**Kick-off: mirrored vanity desk with a bulb-lit mirror**

Bedroom retailers in France want a vanity desk for people who do their hair and make-up sitting down at home: mirror-faced, with many drawers and a lit mirror with bare globe bulbs. We plan 600 a year at a mid-market price. Cost matters, but visible faces come first.

**Place and user**
- The retailers' room plan leaves 1,250 mm of wall. Both sides stay in view. Stay within 700 mm deep and 1,800 mm high.
- The stool sold with it needs a work surface 750 to 820 mm high, over a knee space at least 580 mm wide and 600 mm high.
- Leave at least 330 mm of clear surface in front of the mirror. A 50 kg person leaning anywhere on the front edge may bend it 2 mm at most.

**Storage**
- Hold at least twelve of the retailers' trays (235 wide, 400 long, 40 high) in one layer. Each must lift straight out.
- A drawer with 5 kg in it opens with 30 N or less.

**Mirror, light and power**
- Mirror at least 900 x 650 mm. Dimmable light of at least 6,000 lm, for 90 W or less.
- Hair tools up to 2,000 W and phones plug in at the mirror, also with the light off. Supply is 230 V, 16 A, with French earthed plugs. EN 60598-1 applies.

**Safety and handling**
- The mirror withstands 200 N at its top, forwards or backwards.
- The desk must not tip with every drawer open and loaded. Fixing to the wall is allowed.
- Two people carry it upstairs in parts of 50 kg at most.
- It lives in a heated bedroom, at 30 to 70 % humidity.

**Our shop**
We make panel furniture. We cannot cut or drill glass. Boards are machined one at a time, so turning one over costs labour, and the paint booth is small.

The designer's answer:

**What the wall, the stool and the trays leave**

The desk is 1,240 mm wide, which leaves 5 mm a side in the 1,250 mm place. The trays then set the pedestals. Each needs 241 mm inside the drawer (a 235 tray with 6 of play), two 12 mm drawer sides, two 13 mm slide spaces and two 18.5 mm walls of 15 mm board and glass: 328 mm. Two of them leave a knee space of 584 mm.

Drawer sides of 15 mm and side boards of 18 mm would make each pedestal 340 mm wide and leave 560, which is 20 short. Taking 10 mm off each of those would leave 231 inside, and the trays would not go in. Thinner drawer sides alone would recover only 12 mm in all, so the side boards are thinner too: 560 + 12 + 12 = 584 mm. The slide screws are 12 mm long to suit; 13 mm ones would end 0.3 mm from the drawer's inside.

The height adds up from 7 mm glides, a 660 pedestal, a 103 top case and a 30 top: 800 mm. The knee space is 667 high.

**Four modules**

A glued one-piece desk would weigh nearly 80 kg before drawers and mirror go in. So there are two pedestals, a top case that bridges them, and a mirror on its own plinth. Eight M6 bolts rise from inside the pedestals into flanged nuts in the case floor. The nuts' flanges lie on the floor's upper face, so the bolts pull them into the board.

Each pedestal has five drawers and the case has three. The wide middle drawer is 486 mm inside and takes two trays, so fourteen fit.

**A top that can be leaned on**

The worst place is the front edge over the wide drawer, a clear span of 536 mm. The 30 mm MDF top loses 4.5 mm to the recess for its mirror. Counting only the front half of its depth, I = 275 x 25.5³ / 12 = 380,000 mm⁴. With E = 2,500 MPa, 500 N bends it 500 x 536³ / (48 x 2,500 x 380,000) = 1.7 mm. An 18 mm top would keep 13.5 mm under the glass and bend nearly seven times as far.

The case dividers stand 9.5 mm clear of the pedestals' side boards, so the 18 mm case floor carries their load across that gap. The side boards are 591 mm apart, and each divider puts 250 N on the floor 18.5 mm in from them. The front half of the floor has I = 253 x 18³ / 12 = 123,000 mm⁴ and gives way 250 x 18.5² x (3 x 591 - 4 x 18.5) / (6 x 2,500 x 123,000) = 0.08 mm. That makes 1.8 mm in all. Standard 30 mm MDF is only sure of 2,100 MPa and would bend 2.1 mm, so the top has to be ordered at 2,500 MPa or more.

**Drawers that show the whole tray**

A slide that opened 340 mm would leave the back of a 400 mm tray under the desk. Full-extension ball slides open 450 mm and bring a tray that touches the knob's screw head, at the drawer's front, 26 mm clear of the desk's edge. A ball knob on the closed drawer above would stick out 36 mm, though, and a pedestal tray would have to be tipped out past it. The knobs are therefore flat cut glass and stand out 20 mm, which frees the tray by 6 mm. The slides need 12.7 to 13.2 mm a side and get 13.0.

The slides of neighbouring top drawers are screwed to opposite faces of one 18 mm divider, and their screws would meet. The wide drawer's box therefore sits 8 mm higher than the small ones, and the screws pass each other.

The fronts lie inside the frame with 2.5 mm gaps. Each carries a bevelled 4 mm mirror. The knob's M4 screw goes through an 8 mm hole in the glass and bears on the board from inside, so the silicone does not take the pull.

**Keeping the mirror upright**

At its top, 200 N acts 792 mm above the desk: 158 N·m. The mirror weighs about 30 kg. Standing only on its plinth, it resists with roughly 300 N x 50 mm = 15 N·m. Bolts down through the plinth's middle would mean drilling the top mirror.

Two steel channels, 40 x 30 x 3 mm, go up the back instead. Each is bolted to the case back and screwed to a pine block. The blocks are glued and dowelled to the carrier, the board behind the glass, and pass through slots in the back cover, so the 4 mm cover carries nothing. With the push at mid-width, each channel sees 100 N x 841 mm = 84 N·m at its upper bolt. Through the bolt hole its section modulus is about 1,200 mm³, which gives 70 MPa in S235 steel. With the push at a top corner, one channel takes up to 273 N and sees 191 MPa, still below yield.

The flanges stand 30 mm off the desk. They meet the wall first and leave room for the cord.

**Fifteen lamps and one socket**

Seven globes run along the top and five down each side, sharing the corners. Filament lamps of 25 W would take 375 W. LED globes of 4.9 W and 470 lm take 73.5 W and give 7,050 lm.

Each lamp holder is screwed to the carrier, so the carrier takes the torque when a bulb is changed. A chrome-plated collar on the glass hides the 38 mm hole and touches neither holder nor carrier.

The socket, charger, switch and dimmer's touch pad sit in the mirror's right edge, which is 57 mm deep to suit the socket. A 2,000 W tool draws 8.7 A; plug, cord, terminals and socket are rated 16 A or more. The socket and charger branch off before the light switch. Joints lie in a closed junction box or in closed units. The cord's earth core has a slack loop, so it pulls tight last if the cord slips.

**Glass on board that moves**

MDF swells and shrinks with humidity; glass does not. The main mirror sits on silicone beads 2 mm thick, which can shear. The top mirror carries jars and elbows, so it gets a full bed, only 0.5 mm thick. That is less forgiving: between 30 and 70 % humidity the board moves roughly 0.2 %, or 1.2 mm at each end of the pane. A thicker bed, with a deeper recess and a top as much thicker, has to be worked out before release. The long glass strips on the plinth and the mirror box's top edge, up to 1,070 mm, also lie on 0.5 mm and need thicker beds too.

**Making 600 a year**

Boards are sawn to size, then routed and bored, mostly from one face. Pedestal decks are one pattern for top and bottom, and all four case uprights are alike. Drawers use ready-faced board. Paint goes only on the desk top, lippings and posts, the frame that shows between the mirrors.

Glass arrives cut, polished, bevelled and drilled. The channels are laser-cut, bent and powder-coated. Collars are moulded in ABS with draft and an even 2 mm wall. The outlet plate and the control plate are die-cut from 2 mm sheet.

Slides, knobs, lamps, holders, electrical units, glides and fasteners are bought.

**Order of assembly**

1. Screw slides to the loose sides and uprights.
2. Glue each pedestal round its back, then add mirrors, lippings and glides.
3. Glue up the top case and bond its mirrors.
4. Build the drawers.
5. Build the mirror: carrier, blocks, holders, frame, plinth, glass, collars, electrics. Wire and test it, then close the cover.
6. At home, bolt the case to the pedestals and push in the drawers. Stand the mirror on top, fix the channels and wall straps, and screw in the bulbs.

**Check against the brief**

- Width 1,240 of 1,250, depth 600 of 700 from knobs to channels, height 1,592 of 1,800 mm: met.
- Work surface 800 mm high, within 750 to 820: met.
- Knee space 584 mm wide and 667 mm high, for 580 and 600: met.
- Clear surface in front of the plinth, 380 mm for 330: met.
- Sag: 1.8 mm of 2 by estimate with a 2,500 MPa board, a thin margin that rests on the board's stiffness and on how much of the top's depth helps; to be tested.
- Room for twelve trays: met, with fourteen. Lifting straight out: met, once the tray is slid to the drawer's front; in the pedestals it passes the knob above with 6 mm to spare.
- Opening force: the slide's catch holds 10 N and rolling adds little; to be tested with 5 kg.
- Mirror 1,036 x 765 mm for 900 x 650; 7,050 lm for 6,000, dimmable, for 73.5 W of 90: met.
- Hair tools and phones with the light off: met, at 8.7 A of 16 and ahead of the switch.
- EN 60598-1: to be tested.
- 200 N at the mirror's top: channels met, at 191 MPa of 235 in the worst place; the carrier round the blocks and the glued, bolted and screwed joints are to be tested, above all with the push at a corner. Free-standing, the whole desk would begin to tip at about this push, so it relies on the wall.
- All drawers open and loaded: the desk stands unaided, but I estimate only to a 5 degree tilt, so two wall straps are fitted. Each is held to the desk by one 4 mm screw, whose pull-out is to be tested.
- Heaviest part: the top case, about 35 kg with its drawers out and 42 kg with them in, of 50: met.
- Humidity: open until the thin beds of the top mirror and the long strips are made thicker; then to be tested, above all there.
- Price: not costed; parts and labour for 600 a year must be priced before tooling is ordered.

design.py (build123d, millimetres) builds the pieces and their assembly, and ends with product, the parts list, where each made piece names the folder of its shop programs. Its other words: bodies: what moves as one, the first standing still; joins: how the copies of a body hold; joints: a tree, each at 0 in the pose drawn; cables: drawn only; order: each copy with the way it comes from, and how far; show: about six seconds of the product at work; carries: the load of its use; yearly: how many are made in a year; spec: the ratings, loads, sizes and flows of such a product. Part 1 of 2:

FILE: design.py
"""Mirrored vanity desk: two pedestals, a top case, thirteen drawers and a bulb-lit mirror."""
import math
from collections import namedtuple

from build123d import *


# Stock and joints. A board lies with its worked face on z = 0.
BOARD, THIN, SLIM, PANEL, SHEET = 18, 15, 12, 6, 4  # MDF
FACE_GLASS, CLAD_GLASS, BEVEL, ROOM = 4, 3, 10, 2  # mirror for faces and for cladding, its bevel, and what a pane is short of its place
BED, MAIN_BED = 0.5, 2  # silicone under a pane; the main mirror's beads are thick, so that its board can swell and shrink
GLASS, CLAD = FACE_GLASS + BED, CLAD_GLASS + BED  # the room that a bedded pane takes
GROOVE, FIT, SHORT, CORNER = 6, 0.3, 1, 4  # depth of grooves, their play, what a sawn panel is short of them, radius of routed corners
DOWEL_D, DOWEL_L, DOWEL_IN, FACE_BORE, EDGE_BORE = 8, 30, 11, 12, 20
PILOT, PILOT_L, SMALL_PILOT, SMALL_L, CLEAR = 2.8, 14, 1.8, 11, 4.5  # for 4 and 2.5 mm wood screws
BOLT_HOLE, INSERT_HOLE = 7, 8  # for an M6 connector bolt and its insert
RIBS = 0.2  # the ribs of inserts and glides cut into the board; they are drawn as a plain stem so much larger than its hole

# Ball slide 35 x 450, full extension. It takes a space of 12.7 to 13.2; the drawer rail's screw tabs spring out to fill it
SLIDE_L, SLIDE_T, SLIDE_TABS, SLIDE_STEEL = 450, 12.7, 0.3, 1
CASE_HOLES, DRAWER_HOLES = (37, 229, 421), (35, 225, 415)

# Desk top
WIDTH, DEPTH, HEIGHT = 1240, 550, 800
TOP_T, RIM, ARRIS = 30, 25, 1
TOP_GLASS = (WIDTH - 2 * RIM, DEPTH - 2 * RIM)
RECESS = (TOP_GLASS[0] + ROOM, TOP_GLASS[1] + ROOM)

# Pedestals
PED_W, PED_H, FOOT_H, LIP, GAP, STACK = 328, 660, 7, 6, 2.5, 5
FRAME, CASE_FRAME, TOE = THIN + CLAD, BOARD + CLAD, 8  # side mirrors and side lippings end TOE above the boards, which leaves a set-back base
OPEN_W, OPEN_H, PED_L = PED_W - 2 * FRAME, PED_H - 2 * BOARD, DEPTH - LIP
PED_X, PED_Y, PED_Z = (WIDTH - PED_W) / 2, (DEPTH + LIP) / 2, FOOT_H + PED_H / 2
PITCH = (OPEN_H - GAP) / STACK
ROWS = [(k - (STACK - 1) / 2) * PITCH for k in range(STACK)]
POST = 22  # depth of the top case's posts; all slides start behind them
FOOT_XS, STEM_D, STEM_BORE = (-250, 250), 6, 16  # push-in glides; a side is bored at both ends, to serve left and right
BACK_AT = PED_L / 2 - 13  # groove for the back
DOWELS = (-192, 0, 192)  # along each joint
DECK_Z = (PED_H - BOARD) / 2
SIDE_DOWELS = [(x, s * DECK_Z) for s in (-1, 1) for x in DOWELS]
SIDE_PILOTS = [(POST + c - PED_Y, z) for z in ROWS for c in CASE_HOLES]
DECK_BOLTS = [(x, y) for x in (-208, 208) for y in (-96, 96)]  # one board serves as top and bottom; only the top one takes bolts

# Top case
SEAM = FOOT_H + PED_H
CASE_W, CASE_H, DIVIDER_X = WIDTH - 2 * CLAD, HEIGHT - TOP_T - SEAM, 277
END_X, CASE_Z = (CASE_W - BOARD) / 2, SEAM + CASE_H / 2
UPRIGHT_XS = (-END_X, -DIVIDER_X, DIVIDER_X, END_X)
UPRIGHT_L, UPRIGHT_H = DEPTH - POST - BOARD, CASE_H - BOARD
UPRIGHT_Y, UPRIGHT_Z = POST + UPRIGHT_L / 2, CASE_Z + BOARD / 2
BACK_DOWELS = (-352, 0, 352)  # beside the rear supports
STRAP_XS, STRAP_L, STRAP_W, STRAP_T = (-450, 450), 200, 20, 1.5  # wall straps
CASE_DOWELS = [(x, UPRIGHT_Y + y) for x in UPRIGHT_XS for y in DOWELS] + [(x, DEPTH - BOARD / 2) for x in BACK_DOWELS]
CASE_BOLTS = [(s * PED_X + x, PED_Y + y) for s in (-1, 1) for y, x in DECK_BOLTS]

# Drawers. lift: the box above the middle of its front, so that the screws in a divider pass each other
Drawer = namedtuple("Drawer", "name opening front_h side_h lift")
TALL = Drawer("Pedestal drawer", OPEN_W, PITCH - GAP, 90, 0)  # box height
SMALL = Drawer("Small drawer", END_X - DIVIDER_X - BOARD, CASE_H - 2 * GAP, 64, 1)  # box height
WIDE = SMALL._replace(name="Wide drawer", opening=2 * DIVIDER_X - BOARD, lift=9)
DRAWERS = [(TALL, s * PED_X, PED_Z + z) for s in (-1, 1) for z in ROWS]
DRAWERS += [(SMALL, s * (END_X + DIVIDER_X) / 2, CASE_Z) for s in (-1, 1)] + [(WIDE, 0, CASE_Z)]
UPRIGHT_PILOTS = [(POST + c - UPRIGHT_Y, CASE_Z + d.lift - UPRIGHT_Z) for d in (SMALL, WIDE) for c in CASE_HOLES]
FRONT_T, BOX_Y = GLASS + THIN, POST + SLIDE_L / 2
BOX_L = 2 * (BOX_Y - FRONT_T + GROOVE)
SIDE_HOLES = [(c - SLIDE_L / 2, 0) for c in DRAWER_HOLES]
BOTTOM_UP = 10  # middle of the bottom above the box's lower edge
KNOB_D, KNOB_OUT, KNOB_FOOT_D, KNOB_FOOT_H, WASHER_T = 25, 19, 18, 13, 1  # flat, so that a tray lifts out past the closed knob above
KNOB_HOLE = 8  # in the glass, well clear of the M4 screw

# Plinth and mirror box. Heights in the box count from the plinth's core.
PLINTH_W, PLINTH_D, CORE_T, FELT = 1070, 170, 25, 2
CORE_W, CORE_D, CORE_Z = PLINTH_W - 2 * CLAD, PLINTH_D - CLAD, HEIGHT + FELT + CORE_T
MIRROR_W, MIRROR_H, MIRROR_D, MIRROR_Y = 1036, 765, 67, 453
CARRIER_Y, COVER_Y = MIRROR_Y + FACE_GLASS + MAIN_BED, MIRROR_Y + MIRROR_D
FRAME_W, FRAME_H, RAIL_D = MIRROR_W - 2 * CLAD, MIRROR_H - CLAD, COVER_Y - SHEET - CARRIER_Y
LEDGE = BOARD - GROOVE  # what a rebate leaves of a rail
CARRIER_W, CARRIER_H = FRAME_W - 2 * LEDGE, FRAME_H - 2 * LEDGE
RAIL_Y, INSIDE_Y = CARRIER_Y + RAIL_D / 2, CARRIER_Y + THIN
PLINTH_BOLTS, HEAD_BORE = (-450, -225, 0, 225, 450), 16
PADS = [(x, y) for x in (-500, 0, 500) for y in (-60, 30)]  # felt under the plinth, all on the top mirror
CORE_HOLES = [(x, RAIL_Y - DEPTH + CORE_D / 2) for x in PLINTH_BOLTS]
RAIL_SCREWS, STILE_SCREWS = (-430, -140, 140, 430), (-140, 140)  # for the cover, clear of the outlet's windows
COVER_SCREWS = [(x, h) for x in RAIL_SCREWS for h in (BOARD / 2, FRAME_H - BOARD / 2)]
COVER_SCREWS += [(s * (FRAME_W - BOARD) / 2, FRAME_H / 2 + h) for s in (-1, 1) for h in STILE_SCREWS]

# Rear supports: channels, for a push of 200 N at the mirror's top. Their flanges meet the wall first and keep room for the cord
SUPPORT_X, SUPPORT_W, SUPPORT_D, SUPPORT_T, SUPPORT_R, SUPPORT_CORNER = 300, 40, 30, 3.04, 3.5, 10
SUPPORT_UP, SUPPORT_DOWN = 280, -156
UPPER_SCREWS, LOWER_BOLTS, UPPER_HOLE, LOWER_HOLE = (50, 260), (-123, -76), 5, 8
BLOCK_L, BLOCK_T, BLOCK_BORE, BLOCK_DOWELS = 280, DEPTH - INSIDE_Y, 28, (-64, 64)  # blocks reach from the carrier through the cover
BLOCK_AT = BOARD + BLOCK_L / 2
BLOCK_PILOTS = [h - BLOCK_AT for h in UPPER_SCREWS]
CARRIER_DOWELS = [(s * SUPPORT_X, BLOCK_AT + h) for s in (-1, 1) for h in BLOCK_DOWELS]
SUPPORT_HOLES = [(s * SUPPORT_X, h) for s in (-1, 1) for h in UPPER_SCREWS]
BACK_BOLTS = [(s * SUPPORT_X, CORE_Z + h - UPRIGHT_Z) for s in (-1, 1) for h in LOWER_BOLTS]

# Lamps, in the order of their wiring. The top row is even and symmetric, which makes fifteen
ACROSS, DOWN, LAMP_DX, LAMP_DH, LAMP_LOW = 7, 5, 159, 145, 140
LAMP_X, COLUMN = LAMP_DX * (ACROSS - 1) / 2, [LAMP_LOW + k * LAMP_DH for k in range(DOWN)]
LAMPS = [(LAMP_X, h) for h in COLUMN[:-1]] + [(LAMP_X - k * LAMP_DX, COLUMN[-1]) for k in range(ACROSS)]
LAMPS += [(-LAMP_X, h) for h in COLUMN[-2::-1]]
GLOBE_D, GLOBE_AT, CAP_D, CAP_L = 57, 53, 13.8, 21  # E14 cap
HOLDER_D, HOLDER_H, HOLDER_HOLE, CONTACT, HOOD_D, HOOD_H = 26, 27, 27, 1, 28, 14  # E14 holder, from its flange; a hood shuts its terminals in
EAR_R, EAR_T, EAR_TURN, SMALL_CLEAR = 20, 2.5, 60, 3  # two screws through the flange take the bulb's torque
COLLAR_D, COLLAR_H, COLLAR_WALL, COLLAR_LIP, DRAFT = 52, 11, 2, 0.6, 1
LAMP_HOLE, SPIGOT_D, SPIGOT_L = 38, 37, 3  # in the glass, and the collar's spigot in it, which stays 3.5 clear of the holder

# Outlet plate and control plate, with the heights of their units
PLATE_LOW, PLATE_SEAM, PLATE_HIGH, PLATE_T, PLATE_INSET = 48, 155, 228, 2, 6.5
SOCKET_AT = (PLATE_SEAM + PLATE_HIGH) / 2
TOUCH_AT, CHARGER_AT, SWITCH_AT = 133, 102, 70
SOCKET_CUT, TOUCH_CUT, CHARGER_CUT, SWITCH_CUT = (42, 42), (12, 12), (42, 22), (13, 19.4)  # cut-outs
SOCKET_DEEP, TOUCH_DEEP, CHARGER_DEEP, SWITCH_DEEP, RIM_T = 48, 12, 40, 20, 2  # to the backs of their closed housings
WELL, PIN_L = 17.5, 19  # CEE 7/5 socket and CEE 7/7 plug
Plate = namedtuple("Plate", "middle length cuts")
OUTLET = Plate(SOCKET_AT, PLATE_HIGH - PLATE_SEAM, [(SOCKET_AT, SOCKET_CUT)])
CONTROL = Plate((PLATE_LOW + PLATE_SEAM) / 2, PLATE_SEAM - PLATE_LOW, [(TOUCH_AT, TOUCH_CUT), (CHARGER_AT, CHARGER_CUT), (SWITCH_AT, SWITCH_CUT)])
PLATE_SCREWS = [p.middle + s * (p.length / 2 - PLATE_INSET) for p in (OUTLET, CONTROL) for s in (-1, 1)]
WINDOWS = [(OUTLET.middle, 46, 46), (CONTROL.middle, 80, 32)]  # in the stile behind the plates: middle, length, width
NOTCH, NOTCH_AT = (80, 46), (-CARRIER_W / 2, SOCKET_AT)  # centred on the carrier's edge, for the socket

# Junction box on the carrier, with all that is in and beside it; places in it are seen from behind
JUNCTION, JUNCTION_W, JUNCTION_H, JUNCTION_WALL, LID_SKIRT = (378, 165), 100, 36, 2, 10
ENTRY_YS, ENTRY_Z, ENTRY_D = (-34, 34), 16, 14  # soft membranes, drawn open
STRIP_X, STRIP_W, STRIP_H, STRIP_WEB, POLE = 22, 35, 16, 4, 12  # terminal strip
EARTH_LOOP = 20  # the cord's earth core loops over the strip to a far clamp, so that it pulls tight last if the cord slips
DIMMER_X, DIMMER_W, DIMMER_L, DIMMER_H, LUG_X, LUG_T = -23, 30, 45, 16, 19, 2
FLOOR_HOLES = [(x + s * a, 0) for x, a in ((STRIP_X, POLE / 2), (DIMMER_X, LUG_X)) for s in (-1, 1)]  # their screws hold the box too
BUSH_D, BUSH_FLATS, BUSH_HEAD, BUSH_TAIL = 14, 12.6, 7.2, 10.8  # strain relief bushing
CLAMP, CLAMP_R, CLAMP_FOOT, CLAMP_SCREW = (448, 160), 4.4, 2.4, 9  # cable clamp
CARRIER_PILOTS = [(x - JUNCTION[0], JUNCTION[1] + y) for x, y in FLOOR_HOLES] + [(CLAMP_SCREW - CLAMP[0], CLAMP[1])]
CARRIER_PILOTS += [(s * EAR_R * math.cos(math.radians(EAR_TURN)) - x, h - s * EAR_R * math.sin(math.radians(EAR_TURN))) for x, h in LAMPS for s in (-1, 1)]
CORD_D, CORD_X, CORD_H, PLUG_D, PLUG_L, PLUG_AT = 8.4, JUNCTION[0] - STRIP_X, 30, 39.5, 62, (180, 560)
# The cover's slots (x, width, height) are open below, so that it comes off while supports and cord stay
COVER_SLOTS = [(s * SUPPORT_X, SUPPORT_W + ROOM, BOARD + BLOCK_L + CORNER) for s in (-1, 1)] + [(CORD_X, 10, CORD_H + 10)]

UNDER, OVER = (Align.CENTER, Align.CENTER, Align.MAX), (Align.CENTER, Align.CENTER, Align.MIN)
RIGHT, LEFT, REAR, FRONT, UP, BELOW = (1, 0, 0), (-1, 0, 0), (0, 1, 0), (0, -1, 0), (0, 0, 1), (0, 0, -1)


def at(x, y, z, normal=UP, along=RIGHT):
    return Plane((x, y, z), along, normal).location


def on_mirror(x, h, y, normal=FRONT):
    return at(x, y, CORE_Z + h, normal, RIGHT if normal == FRONT else LEFT)


def box_width(d):
    return d.opening - 2 * (SLIDE_T + SLIDE_TABS)


def bottom_at(d):
    return BOTTOM_UP - d.side_h / 2


def edge_places(xs, width, thickness, sides=(-1, 1)):
    """Places in the middle of a board's long edges, facing out."""
    return [at(x, s * width / 2, -thickness / 2, (0, s, 0)) for s in sides for x in xs]


# Made pieces
def make_pedestal_side():
    with BuildPart() as side:
        Box(PED_L, PED_H, THIN, align=UNDER)
        with Locations((BACK_AT, 0)):
            Box(PANEL + FIT, PED_H, GROOVE, align=UNDER, mode=Mode.SUBTRACT)
        with Locations(*SIDE_DOWELS):
            Hole(DOWEL_D / 2, FACE_BORE)
        with Locations(*SIDE_PILOTS):
            Hole(PILOT / 2, FACE_BORE)
        with Locations(*edge_places(FOOT_XS, PED_H, THIN)):
            Hole(STEM_D / 2, STEM_BORE)
    return side.part


def make_pedestal_deck():
    with BuildPart() as deck:
        Box(PED_L, OPEN_W, BOARD, align=UNDER)
        with Locations((BACK_AT, 0)):
            Box(PANEL + FIT, OPEN_W, GROOVE, align=UNDER, mode=Mode.SUBTRACT)
        with Locations(*DECK_BOLTS):
            Hole(BOLT_HOLE / 2)
        with Locations(*edge_places(DOWELS, OPEN_W, BOARD)):
            Hole(DOWEL_D / 2, EDGE_BORE)
    return deck.part


def blank(length, width, thickness):
    with BuildPart() as sawn:
        Box(length, width, thickness, align=UNDER)
    return sawn.part


def make_pedestal_back():
    return blank(OPEN_H + 2 * GROOVE - SHORT, OPEN_W + 2 * GROOVE - SHORT, PANEL)


def make_side_lipping():
    return blank(PED_H - TOE, FRAME, LIP)


def make_deck_lipping():
    return blank(OPEN_W, BOARD, LIP)


def make_corner_post():
    return blank(CASE_H, CASE_FRAME, POST)


def make_divider_post():
    return blank(CASE_H, BOARD, POST)


def make_case_floor():
    with BuildPart() as floor:
        with Locations((0, (DEPTH + POST) / 2)):
            Box(CASE_W, DEPTH - POST, BOARD, align=UNDER)
        with Locations(*CASE_DOWELS):
            Hole(DOWEL_D / 2, FACE_BORE)
        with Locations(*CASE_BOLTS):
            Hole(INSERT_HOLE / 2)
    return floor.part


def make_case_upright():
    with BuildPart() as upright:
        Box(UPRIGHT_L, UPRIGHT_H, BOARD, align=UNDER)
        with Locations(*UPRIGHT_PILOTS):
            Hole(PILOT / 2)
        with Locations(*edge_places(DOWELS, UPRIGHT_H, BOARD)):
            Hole(DOWEL_D / 2, EDGE_BORE)
    return upright.part


def make_case_back():
    with BuildPart() as back:
        Box(CASE_W, UPRIGHT_H, BOARD, align=UNDER)
        with Locations(*BACK_BOLTS):
            Hole(INSERT_HOLE / 2)
        with Locations(*[(x, 0) for x in STRAP_XS]):
            Hole(PILOT / 2, PILOT_L)
        with Locations(*edge_places(BACK_DOWELS, UPRIGHT_H, BOARD)):
            Hole(DOWEL_D / 2, EDGE_BORE)
    return back.part


def make_desk_top():
    with BuildPart() as top:
        with Locations((0, DEPTH / 2)):
            Box(WIDTH, DEPTH, TOP_T, align=UNDER)
        chamfer(top.edges().group_by(Axis.Z)[-1], ARRIS)
        with BuildSketch(), Locations((0, DEPTH / 2)):
            RectangleRounded(*RECESS, 2 * CORNER)
        extrude(amount=-GLASS, mode=Mode.SUBTRACT)
        with Locations(*[at(x, y, -TOP_T, BELOW) for x, y in CASE_DOWELS]):
            Hole(DOWEL_D / 2, FACE_BORE)
    return top.part


def make_drawer_front(d):
    with BuildPart() as front:
        Box(d.opening - 2 * GAP, d.front_h, THIN, align=UNDER)
        with BuildSketch(), Locations((0, d.lift)):
            with GridLocations(box_width(d) - SLIM, 0, 2, 1):  # housings for the sides
                RectangleRounded(SLIM + FIT, d.side_h + 2 * CORNER, CORNER)
            with Locations((0, bottom_at(d))):
                Rectangle(box_width(d) - SLIM, SHEET + FIT)
        extrude(amount=-GROOVE, mode=Mode.SUBTRACT)
        Hole(CLEAR / 2)
    return front.part


def make_drawer_side(d):
    with BuildPart() as side:
        Box(BOX_L, d.side_h, SLIM, align=UNDER)
        with Locations((0, bottom_at(d))):
            Box(BOX_L, SHEET + FIT, GROOVE, align=UNDER, mode=Mode.SUBTRACT)
        with Locations(*SIDE_HOLES):
            Hole(PILOT / 2)
    return side.part


def make_drawer_back(d):
    with BuildPart() as back:
        Box(box_width(d), d.side_h, THIN, align=UNDER)
        with BuildSketch():
            with GridLocations(box_width(d) - SLIM, 0, 2, 1):  # rebates for the sides
                Rectangle(SLIM, d.side_h)
            with Locations((0, bottom_at(d))):
                Rectangle(box_width(d), SHEET + FIT)
        extrude(amount=-GROOVE, mode=Mode.SUBTRACT)
    return back.part


def make_drawer_bottom(d):
    return blank(BOX_L - SHORT, box_width(d) - 2 * (SLIM - GROOVE) - SHORT, SHEET)


def make_plinth_core():
    """Lies upside down: the bolts' heads sink into its underside."""
    with BuildPart() as core:
        Box(CORE_W, CORE_D, CORE_T, align=UNDER)
        with Locations(*CORE_HOLES):
            CounterBoreHole(BOLT_HOLE / 2, HEAD_BORE / 2, CORE_T - BOARD)
    return core.part


def make_mirror_rail(bottom=False):
    with BuildPart() as rail:
        Box(CARRIER_W, RAIL_D, BOARD, align=UNDER)
        with Locations((0, (THIN - RAIL_D) / 2)):  # rebate for the carrier
            Box(CARRIER_W, THIN, GROOVE, align=UNDER, mode=Mode.SUBTRACT)
        with Locations(*edge_places(RAIL_SCREWS, RAIL_D, BOARD, [1])):
            Hole(PILOT / 2, PILOT_L)
        if bottom:
            with Locations(*[(x, 0) for x in PLINTH_BOLTS]):
                Hole(INSERT_HOLE / 2)
    return rail.part


def make_mirror_stile(outlet=False):
    with BuildPart() as stile:
        Box(FRAME_H, RAIL_D, BOARD, align=UNDER)
        with BuildSketch():  # rebates for the carrier and the two rails
            with Locations((0, (THIN - RAIL_D) / 2)):
                Rectangle(FRAME_H, THIN)
            with GridLocations(FRAME_H - BOARD, 0, 2, 1):
                Rectangle(BOARD, RAIL_D)
        extrude(amount=-GROOVE, mode=Mode.SUBTRACT)
        with Locations(*edge_places(STILE_SCREWS, RAIL_D, BOARD, [1])):
            Hole(PILOT / 2, PILOT_L)
        if outlet:
            with BuildSketch():
                for h, length, width in WINDOWS:
                    with Locations((h - FRAME_H / 2, 0)):
                        RectangleRounded(length, width, CORNER)
            extrude(amount=-BOARD, mode=Mode.SUBTRACT)
            with Locations(*[at(h - FRAME_H / 2, 0, -BOARD, BELOW) for h in PLATE_SCREWS]):
                Hole(SMALL_PILOT / 2, SMALL_L)
    return stile.part


def make_carrier():
    """Lies face down, so its x runs to the left."""
    with BuildPart() as carrier:
        with BuildSketch():
            with Locations((0, FRAME_H / 2)):
                Rectangle(CARRIER_W, CARRIER_H)
            with Locations(NOTCH_AT):
                RectangleRounded(*NOTCH, 2 * CORNER, mode=Mode.SUBTRACT)
        extrude(amount=-THIN)
        with Locations(*LAMPS):
            Hole(HOLDER_HOLE / 2)
        with Locations(*CARRIER_PILOTS):
            Hole(SMALL_PILOT / 2, SMALL_L)
        with Locations(*CARRIER_DOWELS):
            Hole(DOWEL_D / 2, FACE_BORE)
    return carrier.part


def make_back_cover():
    with BuildPart() as cover:
        with BuildSketch():
            with Locations((0, MIRROR_H / 2)):
                Rectangle(MIRROR_W, MIRROR_H)
            for x, width, height in COVER_SLOTS:
                with Locations((x, 0)):
                    RectangleRounded(width, 2 * height, CORNER, mode=Mode.SUBTRACT)
        extrude(amount=-SHEET)
        with Locations(*COVER_SCREWS):
            Hole(CLEAR / 2)
    return cover.part


def make_support_block():
    with BuildPart() as block:
        Box(BLOCK_L, SUPPORT_W, BLOCK_T, align=UNDER)
        with Locations(*[(x, 0) for x in BLOCK_PILOTS]):
            Hole(PILOT / 2, BLOCK_BORE)
        with Locations(*[at(x, 0, -BLOCK_T, BELOW) for x in BLOCK_DOWELS]):
            Hole(DOWEL_D / 2, EDGE_BORE)
    return block.part

def make_rear_support():
    """A channel. Its web (z = 0) lies on the block and on the desk's back; x is the height."""
    side, web = (SUPPORT_W - SUPPORT_T) / 2, SUPPORT_T / 2
    with BuildPart() as support:
        with BuildSketch(Plane.YZ.offset(SUPPORT_DOWN)):
            with BuildLine():
                FilletPolyline((-side, SUPPORT_D), (-side, web), (side, web), (side, SUPPORT_D), radius=SUPPORT_R + web)
            trace(line_width=SUPPORT_T)
        extrude(amount=SUPPORT_UP - SUPPORT_DOWN, dir=RIGHT)
        fillet(support.edges().filter_by(Axis.Y).group_by(Axis.Z)[-1], SUPPORT_CORNER)
        for heights, d in ((UPPER_SCREWS, UPPER_HOLE), (LOWER_BOLTS, LOWER_HOLE)):
            with Locations(*[(h, 0) for h in heights]):
                Hole(d / 2)
    return support.part

def make_plate(p):
    with BuildPart() as plate:
        with BuildSketch():
            Rectangle(p.length - FIT, RAIL_D)
            for h, cut in p.cuts:
                with Locations((h - p.middle, 0)):
                    Rectangle(*cut, mode=Mode.SUBTRACT)
            with GridLocations(p.length - 2 * PLATE_INSET, 0, 2, 1):
                Circle(SMALL_CLEAR / 2, mode=Mode.SUBTRACT)
        extrude(amount=-PLATE_T)
    return plate.part


def make_collar():
    """A cup that is bonded on the glass (z = 0). Its spigot lines the hole, and it touches neither holder nor carrier."""
    with BuildPart() as collar:
        for mode, off in ((Mode.ADD, 0), (Mode.SUBTRACT, COLLAR_WALL)):
            with BuildSketch(Plane.XY.offset(off)):
                Circle(COLLAR_D / 2 - off)
            extrude(amount=COLLAR_H, taper=-DRAFT, mode=mode)
            with BuildSketch(Plane.XY.offset(off)):
                Circle(SPIGOT_D / 2 - off)
            extrude(amount=-SPIGOT_L - off, taper=DRAFT, mode=mode)
        fillet(collar.edges().filter_by(GeomType.CIRCLE).filter_by(lambda e: e.radius > SPIGOT_D / 2 - 1), COLLAR_LIP)
    return collar.part


# Bought pieces: their outsides, with threads, ribs and flutes drawn plain
def make_pane(p):
    """A pane and its bed of silicone are drawn as one"""
    with BuildPart() as pane:
        Box(p.length, p.width, p.glass + p.bed, align=UNDER)
        if p.corner:
            fillet(pane.edges().filter_by(Axis.Z), p.corner)
        if p.bevel:
            face = pane.faces().sort_by(Axis.Z)[-1]
            chamfer(face.edges(), p.bevel, p.glass - 1.5, reference=face)
        if p.holes:
            with Locations(*p.holes):
                Hole(p.hole_d / 2)
    return pane.part


def turned(*outline):
    with BuildPart() as piece:
        with BuildSketch(Plane.XZ):
            with BuildLine():
                Polyline(*outline, close=True)
            make_face()
        revolve(axis=Axis.Z)
    return piece.part


def make_screw(d, length, head_d, head_h, tip=0):
    with BuildPart() as screw:
        add(turned((0, head_h), (0.4 * head_d, head_h), (head_d / 2, head_h / 2), (head_d / 2, 0), (d / 2, 0), (d / 2, tip + 0.5 - length), (d / 2 - 0.5 - tip / 5, -length), (0, -length)))
        with Locations((0, 0, head_h)), PolarLocations(0, 2, angular_range=180):
            Box(head_d / 2, d / 4, head_h, mode=Mode.SUBTRACT)
    return screw.part


def make_slide_rail(height, web, lip, span, holes, hole_d, balls, tab=None, spring=0):
    """A steel channel. The balls are drawn as bars on the middle rail, which the end tabs of the other two shut in"""
    with BuildPart() as rail:
        with BuildSketch(Plane.YZ.offset(-span[0])):
            with Locations((0, (web + lip) / 2)):
                Rectangle(height, abs(lip - web))
            with Locations((0, (web + lip) / 2 + math.copysign(SLIDE_STEEL, lip - web))):
                Rectangle(height - 2 * SLIDE_STEEL, abs(lip - web), mode=Mode.SUBTRACT)
            with Locations(*[(s * y, 7.6) for y in balls for s in (-1, 1)]):
                Circle(1.65 if tab else 1.6, mode=Mode.SUBTRACT if tab else Mode.ADD)
        extrude(amount=span[0] - span[1])
        if tab:
            with Locations((-tab, 0, web)):
                Box(SLIDE_STEEL, 11, 9.3, align=OVER if web < lip else UNDER)
        with Locations(*[(-x, 0, web) for x in holes]):
            if spring:
                Box(24, 12, spring, align=OVER)
            Hole(hole_d / 2)
    return rail.part


def make_knob_glass():
    with BuildPart() as glass:
        for out, d in ((KNOB_FOOT_H, 19), (KNOB_FOOT_H + 2.5, KNOB_D), (KNOB_OUT, 16)):
            with BuildSketch(Plane.XY.offset(out)):
                RegularPolygon(d / 2, 10)
        loft(ruled=True)
    return glass.part


def make_knob_foot():
    with BuildPart() as foot:
        with BuildSketch(Plane.XZ):
            with BuildLine():
                waist = ThreePointArc((KNOB_FOOT_D / 2, 2), (5, 7), (7, KNOB_FOOT_H))
                Polyline(waist @ 1, (0, KNOB_FOOT_H), (0, 12), (2, 12), (2, 0), (KNOB_FOOT_D / 2, 0), waist @ 0)  # tapped M4
            make_face()
        revolve(axis=Axis.Z)
    return foot.part


def make_bulb_globe():
    with BuildPart() as globe:
        with Locations((0, 0, GLOBE_AT)):
            Sphere(GLOBE_D / 2)
        with Locations((0, 0, CAP_L)):
            Cylinder(8.75, GLOBE_AT - CAP_L, align=OVER)
    return globe.part


def make_holder_contacts():
    with BuildPart() as contacts:
        add(turned((CAP_D / 2, 3.5), (7.5, 3.5), (7.5, 19), (CAP_D / 2, 19)))  # screw shell
        with Locations((0, 0, CONTACT)):
            Cylinder(3.5, CONTACT, align=UNDER)
    return contacts.part


def make_snap_in(cut, rim, deep, hollows):
    """A unit that snaps into a plate: rim, closed body, two barbs and its openings. Its leads leave at the back."""
    end = (cut[0] - FIT) / 2
    with BuildPart() as unit:
        Box(cut[0] + rim, cut[1] + rim, RIM_T, align=OVER)
        fillet(unit.edges().filter_by(Axis.Z), 1)
        Box(cut[0] - FIT, cut[1] - FIT, deep, align=UNDER)
        with BuildSketch(Plane.XZ):
            Polygon((end, -PLATE_T), (end + 0.7, -PLATE_T), (end, -8), align=None)
            mirror(about=Plane.YZ)
        extrude(amount=3, both=True)
        for sketch, depth in hollows:
            extrude(Pos(0, 0, RIM_T) * sketch, amount=-depth, mode=Mode.SUBTRACT)
    return unit.part


def make_socket():
    """CEE 7/5: recess 39 x 17.5, holes for pins 4.8 x 19 at 19 centres, and an earth pin 14 long."""
    recess, holes = Circle(19.5) - Pos(-10, 0) * Circle(2.4), Sketch() + GridLocations(0, 19, 1, 2) * Circle(2.7)
    return make_snap_in(SOCKET_CUT, 3, SOCKET_DEEP, [(Circle(19.5), 3.5), (recess, WELL), (holes, WELL + PIN_L + 1.5)])


def make_charger():
    """Two USB-A ports, 12.5 x 5.1."""
    return make_snap_in(CHARGER_CUT, 3, CHARGER_DEEP, [(Sketch() + GridLocations(17, 0, 2, 1) * Rectangle(5.1, 12.5), 10)])


def make_touch_pad():
    return make_snap_in(TOUCH_CUT, 2, TOUCH_DEEP, [(Circle(5), 0.5)])


def make_switch():
    return make_snap_in(SWITCH_CUT, 2, SWITCH_DEEP, [(Rectangle(10.2, 17), 6)])


def make_rocker():
    with BuildPart() as rocker:
        with BuildSketch(Plane.YZ):
            Circle(7.9)
            Polygon((0, 1.5), (8, 4.5), (8, -2), (-8, -2), (-8, 1.5), align=None, mode=Mode.INTERSECT)
        extrude(amount=5.05, both=True)
    return rocker.part


def make_junction_box():
    half, catch = JUNCTION_W / 2, JUNCTION_H - LID_SKIRT + 3
    with BuildPart() as box:
        Box(JUNCTION_W, JUNCTION_W, JUNCTION_H, align=OVER)
        offset(amount=-JUNCTION_WALL, openings=box.faces().sort_by(Axis.Z)[-1])
        with BuildSketch(Plane.YZ):  # barbs for the lid
            Polygon((half, catch), (half + 0.7, catch), (half, catch + 4), align=None)
            mirror(about=Plane.YZ)
        extrude(amount=5, both=True)
        with Locations(*[at(-half, y, ENTRY_Z, LEFT, REAR) for y in ENTRY_YS]):
            Hole(ENTRY_D / 2, JUNCTION_WALL)
        with BuildSketch(at(STRIP_X, -half, ENTRY_Z, FRONT)):  # flats keep the cord from twisting
            Circle(BUSH_D / 2)
            Rectangle(BUSH_D, BUSH_FLATS, mode=Mode.INTERSECT)
        extrude(amount=-JUNCTION_WALL, mode=Mode.SUBTRACT)
        with Locations(*FLOOR_HOLES):
            Hole(SMALL_CLEAR / 2)
    return box.part


def make_junction_lid():
    inside = JUNCTION_W + FIT
    with BuildPart() as lid:
        with Locations((0, 0, JUNCTION_WALL)):
            Box(inside + 2 * JUNCTION_WALL, inside + 2 * JUNCTION_WALL, LID_SKIRT + JUNCTION_WALL, align=UNDER)
        Box(inside, inside, LID_SKIRT, align=UNDER, mode=Mode.SUBTRACT)
        with Locations((0, 0, 3 - LID_SKIRT)):  # windows for the barbs
            Box(11, 2 * inside, 4.5, align=OVER, mode=Mode.SUBTRACT)
    return lid.part


def make_dimmer():
    with BuildPart() as dimmer:
        Box(DIMMER_W, DIMMER_L, DIMMER_H, align=OVER)
        with BuildSketch():
            SlotCenterToCenter(2 * LUG_X, 8)
        extrude(amount=LUG_T)
        with GridLocations(2 * LUG_X, 0, 2, 1):
            Hole(SMALL_CLEAR / 2)
    return dimmer.part


def make_cord_bushing():
    r = BUSH_D / 2
    with BuildPart() as bushing:
        add(turned((CORD_D / 2, 0), (r - 0.1, 0), (r - 0.1, -JUNCTION_WALL), (r + 0.5, -JUNCTION_WALL), (r - 0.9, -BUSH_TAIL), (CORD_D / 2, -BUSH_TAIL)))
        Box(2 * BUSH_D, BUSH_FLATS - 0.2, 2 * BUSH_TAIL, mode=Mode.INTERSECT)
        with BuildSketch():
            Circle(r + 1.5)
            Rectangle(2 * BUSH_D, BUSH_FLATS + 2.4, mode=Mode.INTERSECT)
        extrude(amount=BUSH_HEAD)
        Hole(CORD_D / 2)
    return bushing.part


def make_mains_plug():
    """CEE 7/7: two 4.8 pins at 19 centres, and a hole for the earth pin."""
    with BuildPart() as plug:
        add(turned((0, 0), (18.4, 0), (18.4, WELL), (PLUG_D / 2, WELL), (PLUG_D / 2, 21.5), (9, 38), (5, PLUG_L), (0, PLUG_L)))
        with GridLocations(19, 0, 2, 1):
            Cylinder(2.4, PIN_L, align=UNDER)
        with Locations((0, 10)):
            Cylinder(2.6, 16, align=OVER, mode=Mode.SUBTRACT)
    return plug.part


def make_cable_clamp():
    with BuildPart() as clamp:
        with BuildSketch(Plane.XZ):
            Rectangle(CLAMP_SCREW + 5, CLAMP_FOOT, align=Align.MIN)
            with Locations((0, CLAMP_R)):
                Circle(CLAMP_R)
                Circle(3.2, mode=Mode.SUBTRACT)
        extrude(amount=5, both=True)
        with Locations((CLAMP_SCREW, 0)):
            Hole(SMALL_CLEAR / 2)
    return clamp.part


def make_wall_strap():
    with BuildPart() as strap:
        with BuildSketch(), Locations((0, (STRAP_W - STRAP_L) / 2)):
            Rectangle(STRAP_W, STRAP_L)
            with GridLocations(0, STRAP_L - STRAP_W, 1, 2):  # eyelets
                Circle(CLEAR / 2, mode=Mode.SUBTRACT)
        extrude(amount=STRAP_T)
    return strap.part


def make_terminal_strip():
    with BuildPart() as strip:
        Box(3 * POLE, STRIP_W, STRIP_H, align=OVER)
        with Locations((0, 0, STRIP_H)), GridLocations(POLE, 0, 2, 1):
            CounterBoreHole(SMALL_CLEAR / 2, 3.5, STRIP_H - STRIP_WEB)
    return strip.part


def make_dowel():
    r = (DOWEL_D - 0.1) / 2
    return turned((0, 0), (r - 1, 0), (r, 1), (r, DOWEL_L - 1), (r - 1, DOWEL_L), (0, DOWEL_L))


def make_glide():
    r = (STEM_D + RIBS) / 2
    return turned((0, 0), (9, 0), (10, 1), (10, FOOT_H), (r, FOOT_H), (r, FOOT_H + 12), (r - 1, FOOT_H + 14), (0, FOOT_H + 14))


def make_connector_bolt(length):
    with BuildPart() as bolt:
        add(turned((0, 2), (5.6, 2), (7.25, 1.1), (7.25, 0), (3, 0), (3, -length), (0, -length)))
        with BuildSketch(Plane.XY.offset(2)):
            RegularPolygon(2, 6, major_radius=False)
        extrude(amount=-2.6, mode=Mode.SUBTRACT)
    return bolt.part


def make_insert():
    """Its flange lies on the far side of the board, so the bolt cannot pull it out."""
    r = (INSERT_HOLE + RIBS) / 2
    return turned((3, 1.3), (9.5, 1.3), (9.5, 0), (r, 0), (r, -13), (r - 0.5, -13.7), (3, -13.7))


def make_felt_pad():
    return turned((0, 0), (20, 0), (20, FELT), (0, FELT))


def make_washer(bore, d, thickness):
    return turned((bore / 2, 0), (d / 2, 0), (d / 2, thickness), (bore / 2, thickness))


def make_lamp_holder():
    """Its flange seats on the carrier's back (z = 0)."""
    r = HOLDER_D / 2
    with BuildPart() as holder:
        with BuildSketch():
            SlotCenterToCenter(2 * EAR_R, 8)
        extrude(amount=-EAR_T)
        Cylinder(HOOD_D / 2, HOOD_H, align=UNDER)
        add(turned((7.5, 0), (r, 0), (r, HOLDER_H), (11, HOLDER_H), (11, 19), (7.5, 19)))
        with GridLocations(2 * EAR_R, 0, 2, 1):
            Hole(SMALL_CLEAR / 2)
    return holder.part


def make_bulb_cap():
    return turned((0, 0), (2, 0), (5.5, 4), (CAP_D / 2, 6), (CAP_D / 2, CAP_L), (0, CAP_L))


# Places
SIDES = (-1, 1)
PED_SIDES = [(p * PED_X, s) for p in SIDES for s in SIDES]
SLIDES = [at(x + s * d.opening / 2, POST, z + d.lift, (-s, 0, 0), FRONT) for d, x, z in DRAWERS for s in SIDES]
KNOBS = [at(x, -WASHER_T, z, FRONT) for d, x, z in DRAWERS]
HOLDERS = [on_mirror(x, h, INSIDE_Y) * Rot(0, 0, EAR_TURN) for x, h in LAMPS]
EDGE = at(FRAME_W / 2 + PLATE_T, RAIL_Y, CORE_Z, RIGHT, UP)
SOCKET, TOUCH, CHARGER, SWITCH = (EDGE * Pos(h, 0) for h, cut in OUTLET.cuts + CONTROL.cuts)
JUNCTION_AT, CLAMP_AT = on_mirror(*JUNCTION, INSIDE_Y, REAR), on_mirror(*CLAMP, INSIDE_Y, REAR)
STRIP, DIMMER = (JUNCTION_AT * Pos(x, 0, JUNCTION_WALL) for x in (STRIP_X, DIMMER_X))
BUSH, PLUG = JUNCTION_AT * at(STRIP_X, -JUNCTION_W / 2, ENTRY_Z, FRONT), at(*PLUG_AT, PLUG_D / 2, RIGHT, REAR)
STRAPS = [at(x, DEPTH, UPRIGHT_Z, REAR, LEFT) for x in STRAP_XS]
PLINTH_Y = DEPTH - PLINTH_D
EDGE_HIGH = FRAME_H - PLATE_HIGH
Pane = namedtuple("Pane", "length width glass bevel corner holes hole_d bed", defaults=(CLAD_GLASS, 0, 0, (), 0, BED))
PANES = {
    "Side mirror": Pane(PED_L - ROOM, PED_H - TOE - ROOM, bevel=BEVEL),
    "End mirror": Pane(DEPTH - POST - ROOM, CASE_H - ROOM, bevel=BEVEL),
    "Top mirror": Pane(*TOP_GLASS, FACE_GLASS, corner=2 * CORNER),  # flush with the rim; clear silicone fills the joint round it
    **{d.name + " mirror": Pane(d.opening - 2 * GAP, d.front_h, FACE_GLASS, BEVEL, holes=[(0, 0)], hole_d=KNOB_HOLE) for d in (TALL, SMALL, WIDE)},
    "Main mirror": Pane(MIRROR_W, MIRROR_H, FACE_GLASS, holes=[(x, h - MIRROR_H / 2) for x, h in LAMPS], hole_d=LAMP_HOLE, bed=MAIN_BED),
    "Top edge mirror": Pane(MIRROR_W, RAIL_D - ROOM),
    "Left edge mirror": Pane(FRAME_H - ROOM, RAIL_D - ROOM),
    "Upper right edge mirror": Pane(EDGE_HIGH - ROOM, RAIL_D - ROOM),
    "Lower right edge mirror": Pane(PLATE_LOW - ROOM, RAIL_D - ROOM),
    "Plinth front mirror": Pane(PLINTH_W, CORE_T),
    "Plinth end mirror": Pane(CORE_D, CORE_T),
    "Plinth top mirror": Pane(PLINTH_W, MIRROR_Y - PLINTH_Y - ROOM),
    "Plinth rear mirror": Pane(PLINTH_W, DEPTH - COVER_Y - ROOM),
    "Plinth corner mirror": Pane(MIRROR_D, (PLINTH_W - MIRROR_W) / 2 - ROOM),
}


def each(shape, places):
    return [place * shape for place in places]


def pane(name, *places):
    return each(make_pane(PANES[name]), places)


def of(kind):
    return [(x, z) for d, x, z in DRAWERS if d is kind]


def fronts(d):
    return each(make_drawer_front(d), [at(x, FRONT_T, z, REAR, LEFT) for x, z in of(d)])


def sides(*kinds):
    return each(make_drawer_side(kinds[0]), [at(x + s * (box_width(d) / 2 - SLIM), BOX_Y, z + d.lift, (-s, 0, 0), (0, -s, 0)) for d in kinds for x, z in of(d) for s in SIDES])


def backs(d):
    return each(make_drawer_back(d), [at(x, BOX_Y + BOX_L / 2 - GROOVE, z + d.lift, FRONT) for x, z in of(d)])


def bottoms(d):
    return each(make_drawer_bottom(d), [at(x, BOX_Y, z + d.lift + bottom_at(d) + SHEET / 2, UP, REAR) for x, z in of(d)])


def faces(d):
    return pane(d.name + " mirror", *[at(x, 0, z, FRONT) for x, z in of(d)])


if __name__ == "__main__":
    dowel, slide_screw = make_dowel(), make_screw(4, 12, 8, 1.8, 3)
    plinth_bolts = [at(x, RAIL_Y, CORE_Z, BELOW) for x in PLINTH_BOLTS]
    case_bolts = [at(x, y, SEAM, BELOW) for x, y in CASE_BOLTS]
    back_bolts = [at(x, DEPTH, UPRIGHT_Z + z, REAR) for x, z in BACK_BOLTS]
    knob_screws = [at(x, FRONT_T, z, REAR) for d, x, z in DRAWERS]
    strap_screws = [p * Pos(0, 0, STRAP_T) for p in STRAPS]
    small_screws = [EDGE * Pos(h, 0) for h in PLATE_SCREWS] + [DIMMER * Pos(s * LUG_X, 0, LUG_T) for s in SIDES] + [CLAMP_AT * Pos(CLAMP_SCREW, 0, CLAMP_FOOT)]
    small_screws += [p * at(s * EAR_R, 0, -EAR_T, BELOW) for p in HOLDERS for s in SIDES]
    assembly = Compound(children=[
        *each(make_pedestal_side(), [at(x + s * OPEN_W / 2, PED_Y, PED_Z, (-s, 0, 0), REAR) for x, s in PED_SIDES]),  # Pedestal side
        *each(make_pedestal_deck(), [at(x, PED_Y, PED_Z + s * OPEN_H / 2, (0, 0, -s), REAR) for x, s in PED_SIDES]),  # Pedestal deck
        *each(make_pedestal_back(), [at(s * PED_X, PED_Y + BACK_AT - PANEL / 2, PED_Z, FRONT, UP) for s in SIDES]),  # Pedestal back
        *each(dowel, [at(x + s * (OPEN_W / 2 + DOWEL_IN), PED_Y + y, PED_Z + z, (-s, 0, 0), REAR) for x, s in PED_SIDES for y, z in SIDE_DOWELS]),  # Dowel
        *each(make_side_lipping(), [at(x + s * (PED_W - FRAME) / 2, 0, PED_Z + TOE / 2, FRONT, UP) for x, s in PED_SIDES]),  # Side lipping
        *each(make_deck_lipping(), [at(x, 0, PED_Z + s * DECK_Z, FRONT) for x, s in PED_SIDES]),  # Deck lipping
        *pane("Side mirror", *[at(x + s * PED_W / 2, PED_Y, PED_Z + TOE / 2, (s, 0, 0), REAR) for x, s in PED_SIDES]),  # Side mirror
        *each(make_glide(), [Pos(x + s * (OPEN_W + THIN) / 2, PED_Y + y, 0) for x, s in PED_SIDES for y in FOOT_XS]),  # Glide
        Pos(0, 0, SEAM + BOARD) * make_case_floor(),  # Case floor-1

        *each(make_case_upright(), [at(x + BOARD / 2, UPRIGHT_Y, UPRIGHT_Z, RIGHT, REAR) for x in UPRIGHT_XS]),  # Case upright
        at(0, DEPTH, UPRIGHT_Z, REAR, LEFT) * make_case_back(),  # Case back-1
        *each(dowel, [at(x, y, UPRIGHT_Z + s * (UPRIGHT_H / 2 + DOWEL_IN), (0, 0, -s)) for s in SIDES for x, y in CASE_DOWELS]),  # Dowel
        Pos(0, 0, HEIGHT) * make_desk_top(),  # Desk top-1
        *each(make_corner_post(), [at(s * (WIDTH - CASE_FRAME) / 2, 0, CASE_Z, FRONT, UP) for s in SIDES]),  # Corner post

        *each(make_divider_post(), [at(s * DIVIDER_X, 0, CASE_Z, FRONT, UP) for s in SIDES]),  # Divider post
        *pane("End mirror", *[at(s * WIDTH / 2, (DEPTH + POST) / 2, CASE_Z, (s, 0, 0), REAR) for s in SIDES]),  # End mirror
        *pane("Top mirror", Pos(0, DEPTH / 2, HEIGHT)),  # Top mirror
        *each(make_insert(), [p * at(0, 0, -BOARD, BELOW) for p in case_bolts + plinth_bolts + back_bolts]),  # Insert
        *each(make_connector_bolt(35), [p * Pos(0, 0, BOARD) for p in case_bolts + plinth_bolts]),  # Connector bolt
        *each(make_slide_rail(35, 0, 10.9, (0, SLIDE_L), CASE_HOLES, CLEAR, [15.25], SLIDE_L - 0.5), SLIDES),  # Slide case rail
        *each(make_slide_rail(28, 3.4, 11.3, (1, SLIDE_L - 1), CASE_HOLES, 10, [15.25, 11.75]), SLIDES),  # Slide middle rail
        *each(make_slide_rail(21, SLIDE_T, 5.2, (0, SLIDE_L - 3), DRAWER_HOLES, CLEAR, [11.75], 0.5, SLIDE_TABS), SLIDES),  # Slide drawer rail
        *each(slide_screw, [p * Pos(-c, 0, SLIDE_STEEL) for p in SLIDES for c in CASE_HOLES]),  # Slide screw
        *each(slide_screw, [p * at(-c, 0, SLIDE_T - SLIDE_STEEL, BELOW) for p in SLIDES for c in DRAWER_HOLES]),  # Slide screw
        *fronts(TALL),  # Pedestal drawer front
        *fronts(SMALL),  # Small drawer front
        *fronts(WIDE),  # Wide drawer front
        *sides(TALL),  # Tall drawer side
        *sides(SMALL, WIDE),  # Low drawer side
        *backs(TALL),  # Pedestal drawer back
        *backs(SMALL),  # Small drawer back
        *backs(WIDE),  # Wide drawer back
        *bottoms(TALL),  # Pedestal drawer bottom
        *bottoms(SMALL),  # Small drawer bottom
        *bottoms(WIDE),  # Wide drawer bottom
        *faces(TALL),  # Pedestal drawer mirror
        *faces(SMALL),  # Small drawer mirror
        *faces(WIDE),  # Wide drawer mirror
        *each(make_washer(4.3, 16, WASHER_T), [p * Pos(0, 0, -WASHER_T) for p in KNOBS]),  # Knob washer
        *each(make_knob_foot(), KNOBS),  # Knob foot
        *each(make_knob_glass(), KNOBS),  # Knob glass
        *each(make_washer(4.3, 12, WASHER_T), knob_screws + strap_screws),  # Large washer
        *each(make_screw(4, 30, 8, 3.1), [p * Pos(0, 0, WASHER_T) for p in knob_screws]),  # Knob screw
        at(0, DEPTH - CORE_D / 2, CORE_Z - CORE_T, BELOW, LEFT) * make_plinth_core(),  # Plinth core-1
        *each(make_felt_pad(), [Pos(x, DEPTH - CORE_D / 2 + y, HEIGHT) for x, y in PADS]),  # Felt pad
        *pane("Plinth front mirror", at(0, PLINTH_Y, CORE_Z - CORE_T / 2, FRONT)),  # Plinth front mirror
        *pane("Plinth end mirror", *[at(s * PLINTH_W / 2, DEPTH - CORE_D / 2, CORE_Z - CORE_T / 2, (s, 0, 0), REAR) for s in SIDES]),  # Plinth end mirror
        *pane("Plinth top mirror", Pos(0, (PLINTH_Y + MIRROR_Y) / 2, CORE_Z + CLAD)),  # Plinth top mirror
        *pane("Plinth rear mirror", Pos(0, (COVER_Y + DEPTH) / 2, CORE_Z + CLAD)),  # Plinth rear mirror
        *pane("Plinth corner mirror", *[at(s * (PLINTH_W + MIRROR_W) / 4, MIRROR_Y + MIRROR_D / 2, CORE_Z + CLAD, UP, REAR) for s in SIDES]),  # Plinth corner mirror
        Pos(0, RAIL_Y, CORE_Z + BOARD) * make_mirror_rail(bottom=True),  # Bottom rail-1
        at(0, RAIL_Y, CORE_Z + FRAME_H - BOARD, BELOW, LEFT) * make_mirror_rail(),  # Top rail-1
        at(BOARD - FRAME_W / 2, RAIL_Y, CORE_Z + FRAME_H / 2, RIGHT, BELOW) * make_mirror_stile(),  # Left stile-1
        at(FRAME_W / 2 - BOARD, RAIL_Y, CORE_Z + FRAME_H / 2, LEFT, UP) * make_mirror_stile(outlet=True),  # Right stile-1
        on_mirror(0, 0, INSIDE_Y, REAR) * make_carrier(),  # Carrier-1
        *each(dowel, [on_mirror(x, h, INSIDE_Y - DOWEL_IN, REAR) for x, h in CARRIER_DOWELS]),  # Dowel
        *each(make_support_block(), [at(s * SUPPORT_X, DEPTH, CORE_Z + BLOCK_AT, REAR, UP) for s in SIDES]),  # Support block
        on_mirror(0, 0, COVER_Y - SHEET) * make_back_cover(),  # Back cover-1
        *pane("Main mirror", on_mirror(0, MIRROR_H / 2, MIRROR_Y)),  # Main mirror
        *pane("Top edge mirror", Pos(0, RAIL_Y, CORE_Z + MIRROR_H)),  # Top edge mirror
        *pane("Left edge mirror", at(-MIRROR_W / 2, RAIL_Y, CORE_Z + FRAME_H / 2, LEFT, UP)),  # Left edge mirror
        *pane("Upper right edge mirror", at(MIRROR_W / 2, RAIL_Y, CORE_Z + FRAME_H - EDGE_HIGH / 2, RIGHT, UP)),  # Upper right edge mirror
        *pane("Lower right edge mirror", at(MIRROR_W / 2, RAIL_Y, CORE_Z + PLATE_LOW / 2, RIGHT, UP)),  # Lower right edge mirror
        *each(make_lamp_holder(), HOLDERS),  # Lamp holder
        *each(make_holder_contacts(), HOLDERS),  # Lamp holder contacts
        *each(make_collar(), [on_mirror(x, h, MIRROR_Y) for x, h in LAMPS]),  # Collar
        *each(make_bulb_cap(), [p * Pos(0, 0, CONTACT) for p in HOLDERS]),  # Bulb cap
        *each(make_bulb_globe(), [p * Pos(0, 0, CONTACT) for p in HOLDERS]),  # Bulb globe
        EDGE * Pos(OUTLET.middle, 0) * make_plate(OUTLET),  # Outlet plate-1
        EDGE * Pos(CONTROL.middle, 0) * make_plate(CONTROL),  # Control plate-1
        SOCKET * make_socket(),  # Socket outlet-1
        TOUCH * make_touch_pad(),  # Touch pad-1
        CHARGER * make_charger(),  # USB charger-1
        SWITCH * make_switch(),  # Light switch-1
        SWITCH * Pos(0, 0, 1) * make_rocker(),  # Rocker-1
        JUNCTION_AT * make_junction_box(),  # Junction box-1
        JUNCTION_AT * Pos(0, 0, JUNCTION_H) * make_junction_lid(),  # Junction lid-1
        STRIP * make_terminal_strip(),  # Terminal strip-1
        DIMMER * make_dimmer(),  # Dimmer-1
        BUSH * make_cord_bushing(),  # Cord bushing-1
        PLUG * make_mains_plug(),  # Mains plug-1
        CLAMP_AT * make_cable_clamp(),  # Cable clamp-1
        *each(make_screw(2.5, 12, 4.6, 1.8, 2), small_screws),  # Small screw
        *each(make_screw(2.5, 16, 4.6, 1.8, 2), [STRIP * Pos(s * POLE / 2, 0, STRIP_WEB) for s in SIDES]),  # Strip screw
        *each(make_rear_support(), [at(s * SUPPORT_X, DEPTH, CORE_Z, REAR, UP) for s in SIDES]),  # Rear support
        *each(make_connector_bolt(20), [p * Pos(0, 0, SUPPORT_T) for p in back_bolts]),  # Support bolt
        *each(make_wall_strap(), STRAPS),  # Wall strap
        *each(make_screw(4, 16, 8, 2.8, 3), [on_mirror(x, h, COVER_Y, REAR) for x, h in COVER_SCREWS] + [p * Pos(0, 0, WASHER_T) for p in strap_screws]),  # Wood screw
        *each(make_screw(4, 30, 8, 2.8, 3), [on_mirror(x, h, DEPTH + SUPPORT_T, REAR) for x, h in SUPPORT_HOLES]),  # Long screw
    ])


def n(name, first=1, last=None):
    """The copies name-first to name-last."""
    return [f"{name}-{k}" for k in range(first, (last or first) + 1)]


def nth(name, k, count=1):
    """The copies of the k-th set of count, from k = 0."""
    return n(name, k * count + 1, (k + 1) * count)


def put(copies, way=None, travel=60):
    return {"put": copies, "from": way, "travel": travel} if way else {"put": copies}


def group(name, *steps):
    return {"group": name, "steps": list(steps)}


def join(these, those, how="glue"):
    return [[a, b, how] for a in these for b in those]


def slide_steps(slides, way):
    return [put(nth("Slide case rail", j) + nth("Slide middle rail", j), way) for j in slides] + [put([c for j in slides for c in nth("Slide screw", j, 3)], way)]


def pull(travels):
    """Drawers by number, pulled out so far; their middle rails go half the way."""
    return {f"{part} {i}": mm / 2 for i, mm in travels.items() for part in MOVING}


MOVING = ("drawer", "middle rails")
# Glue is PVA on bare wood, the pads' own film, and neutral silicone under the panes and collars
joins, order, bodies, joints = [], [], {"desk": []}, []

for p in range(2):  # pedestals
    walls, decks, back = nth("Pedestal side", p, 2), nth("Pedestal deck", p, 2), nth("Pedestal back", p)
    joins += join(walls, decks + back) + join(decks, back)
    for k, way in enumerate((RIGHT, LEFT)):
        j = 2 * p + k
        joins += join([walls[k]], nth("Dowel", j, 6) + nth("Side mirror", j) + nth("Side lipping", j)) + join([walls[k]], nth("Glide", j, 2), "press")
        joins += join([decks[k]], nth("Dowel", 4 * p + k, 3) + nth("Dowel", 4 * p + 2 + k, 3) + nth("Deck lipping", j))
        order += [group(f"wall {j}", put([walls[k]]), *slide_steps(range(2 * STACK * p + k, 2 * STACK * (p + 1), 2), way), put(nth("Dowel", j, 6), way))]
    order += [
        group(f"pedestal {p}", put([f"@wall {2 * p}"]), put(decks, RIGHT, 400), put(back, RIGHT, 400), put([f"@wall {2 * p + 1}"], RIGHT),
              put(nth("Side mirror", 2 * p), LEFT), put(nth("Side mirror", 2 * p + 1), RIGHT), put(nth("Side lipping", p, 2), FRONT),
              put(nth("Deck lipping", p, 2), FRONT), put(nth("Glide", p, 4), BELOW)),
        put([f"@pedestal {p}"], UP, 700)]

uprights, floor, top = n("Case upright", 1, 4), n("Case floor"), n("Desk top")  # top case
joins += join(uprights, floor + top + n("Case back")) + join(n("Case back"), floor + top) + join(top, n("Top mirror") + n("Dowel", 40, 54)) + join(floor, n("Dowel", 25, 39))
for k, board in enumerate(uprights + n("Case back")):
    joins += join([board], nth("Dowel", 8 + k, 3) + nth("Dowel", 13 + k, 3))
for board, post in zip(uprights, ("Corner post-1", "Divider post-1", "Divider post-2", "Corner post-2")):
    joins += join([post], [board] + floor + top)
joins += join(floor, n("Insert", 1, 8), "press") + join(n("Case back"), n("Insert", 14, 17), "press")
joins += join(n("End mirror", 1), uprights[:1]) + join(n("End mirror", 2), uprights[3:])
for k, slides in enumerate(([20], [21, 24], [25, 22], [23])):
    order += [group(f"upright {k}", put([uprights[k]]), *[step for j in slides for step in slide_steps([j], LEFT if j % 2 else RIGHT)])]
order += [
    group("back", put(n("Case back")), put(n("Insert", 14, 17), FRONT)),
    group("case", put(floor), put(n("Insert", 1, 8), UP), put(n("Dowel", 25, 39), UP), *[put([f"@upright {k}"], UP, 120) for k in range(4)],
          put(["@back"], UP, 120), put(n("Dowel", 40, 54), UP), put(top, UP), put(n("Corner post", 1, 2) + n("Divider post", 1, 2), FRONT),
          put(n("End mirror", 1), LEFT), put(n("End mirror", 2), RIGHT), put(n("Top mirror"), UP)),
    put(["@case"], UP), put(n("Connector bolt", 1, 8), BELOW, 40)]
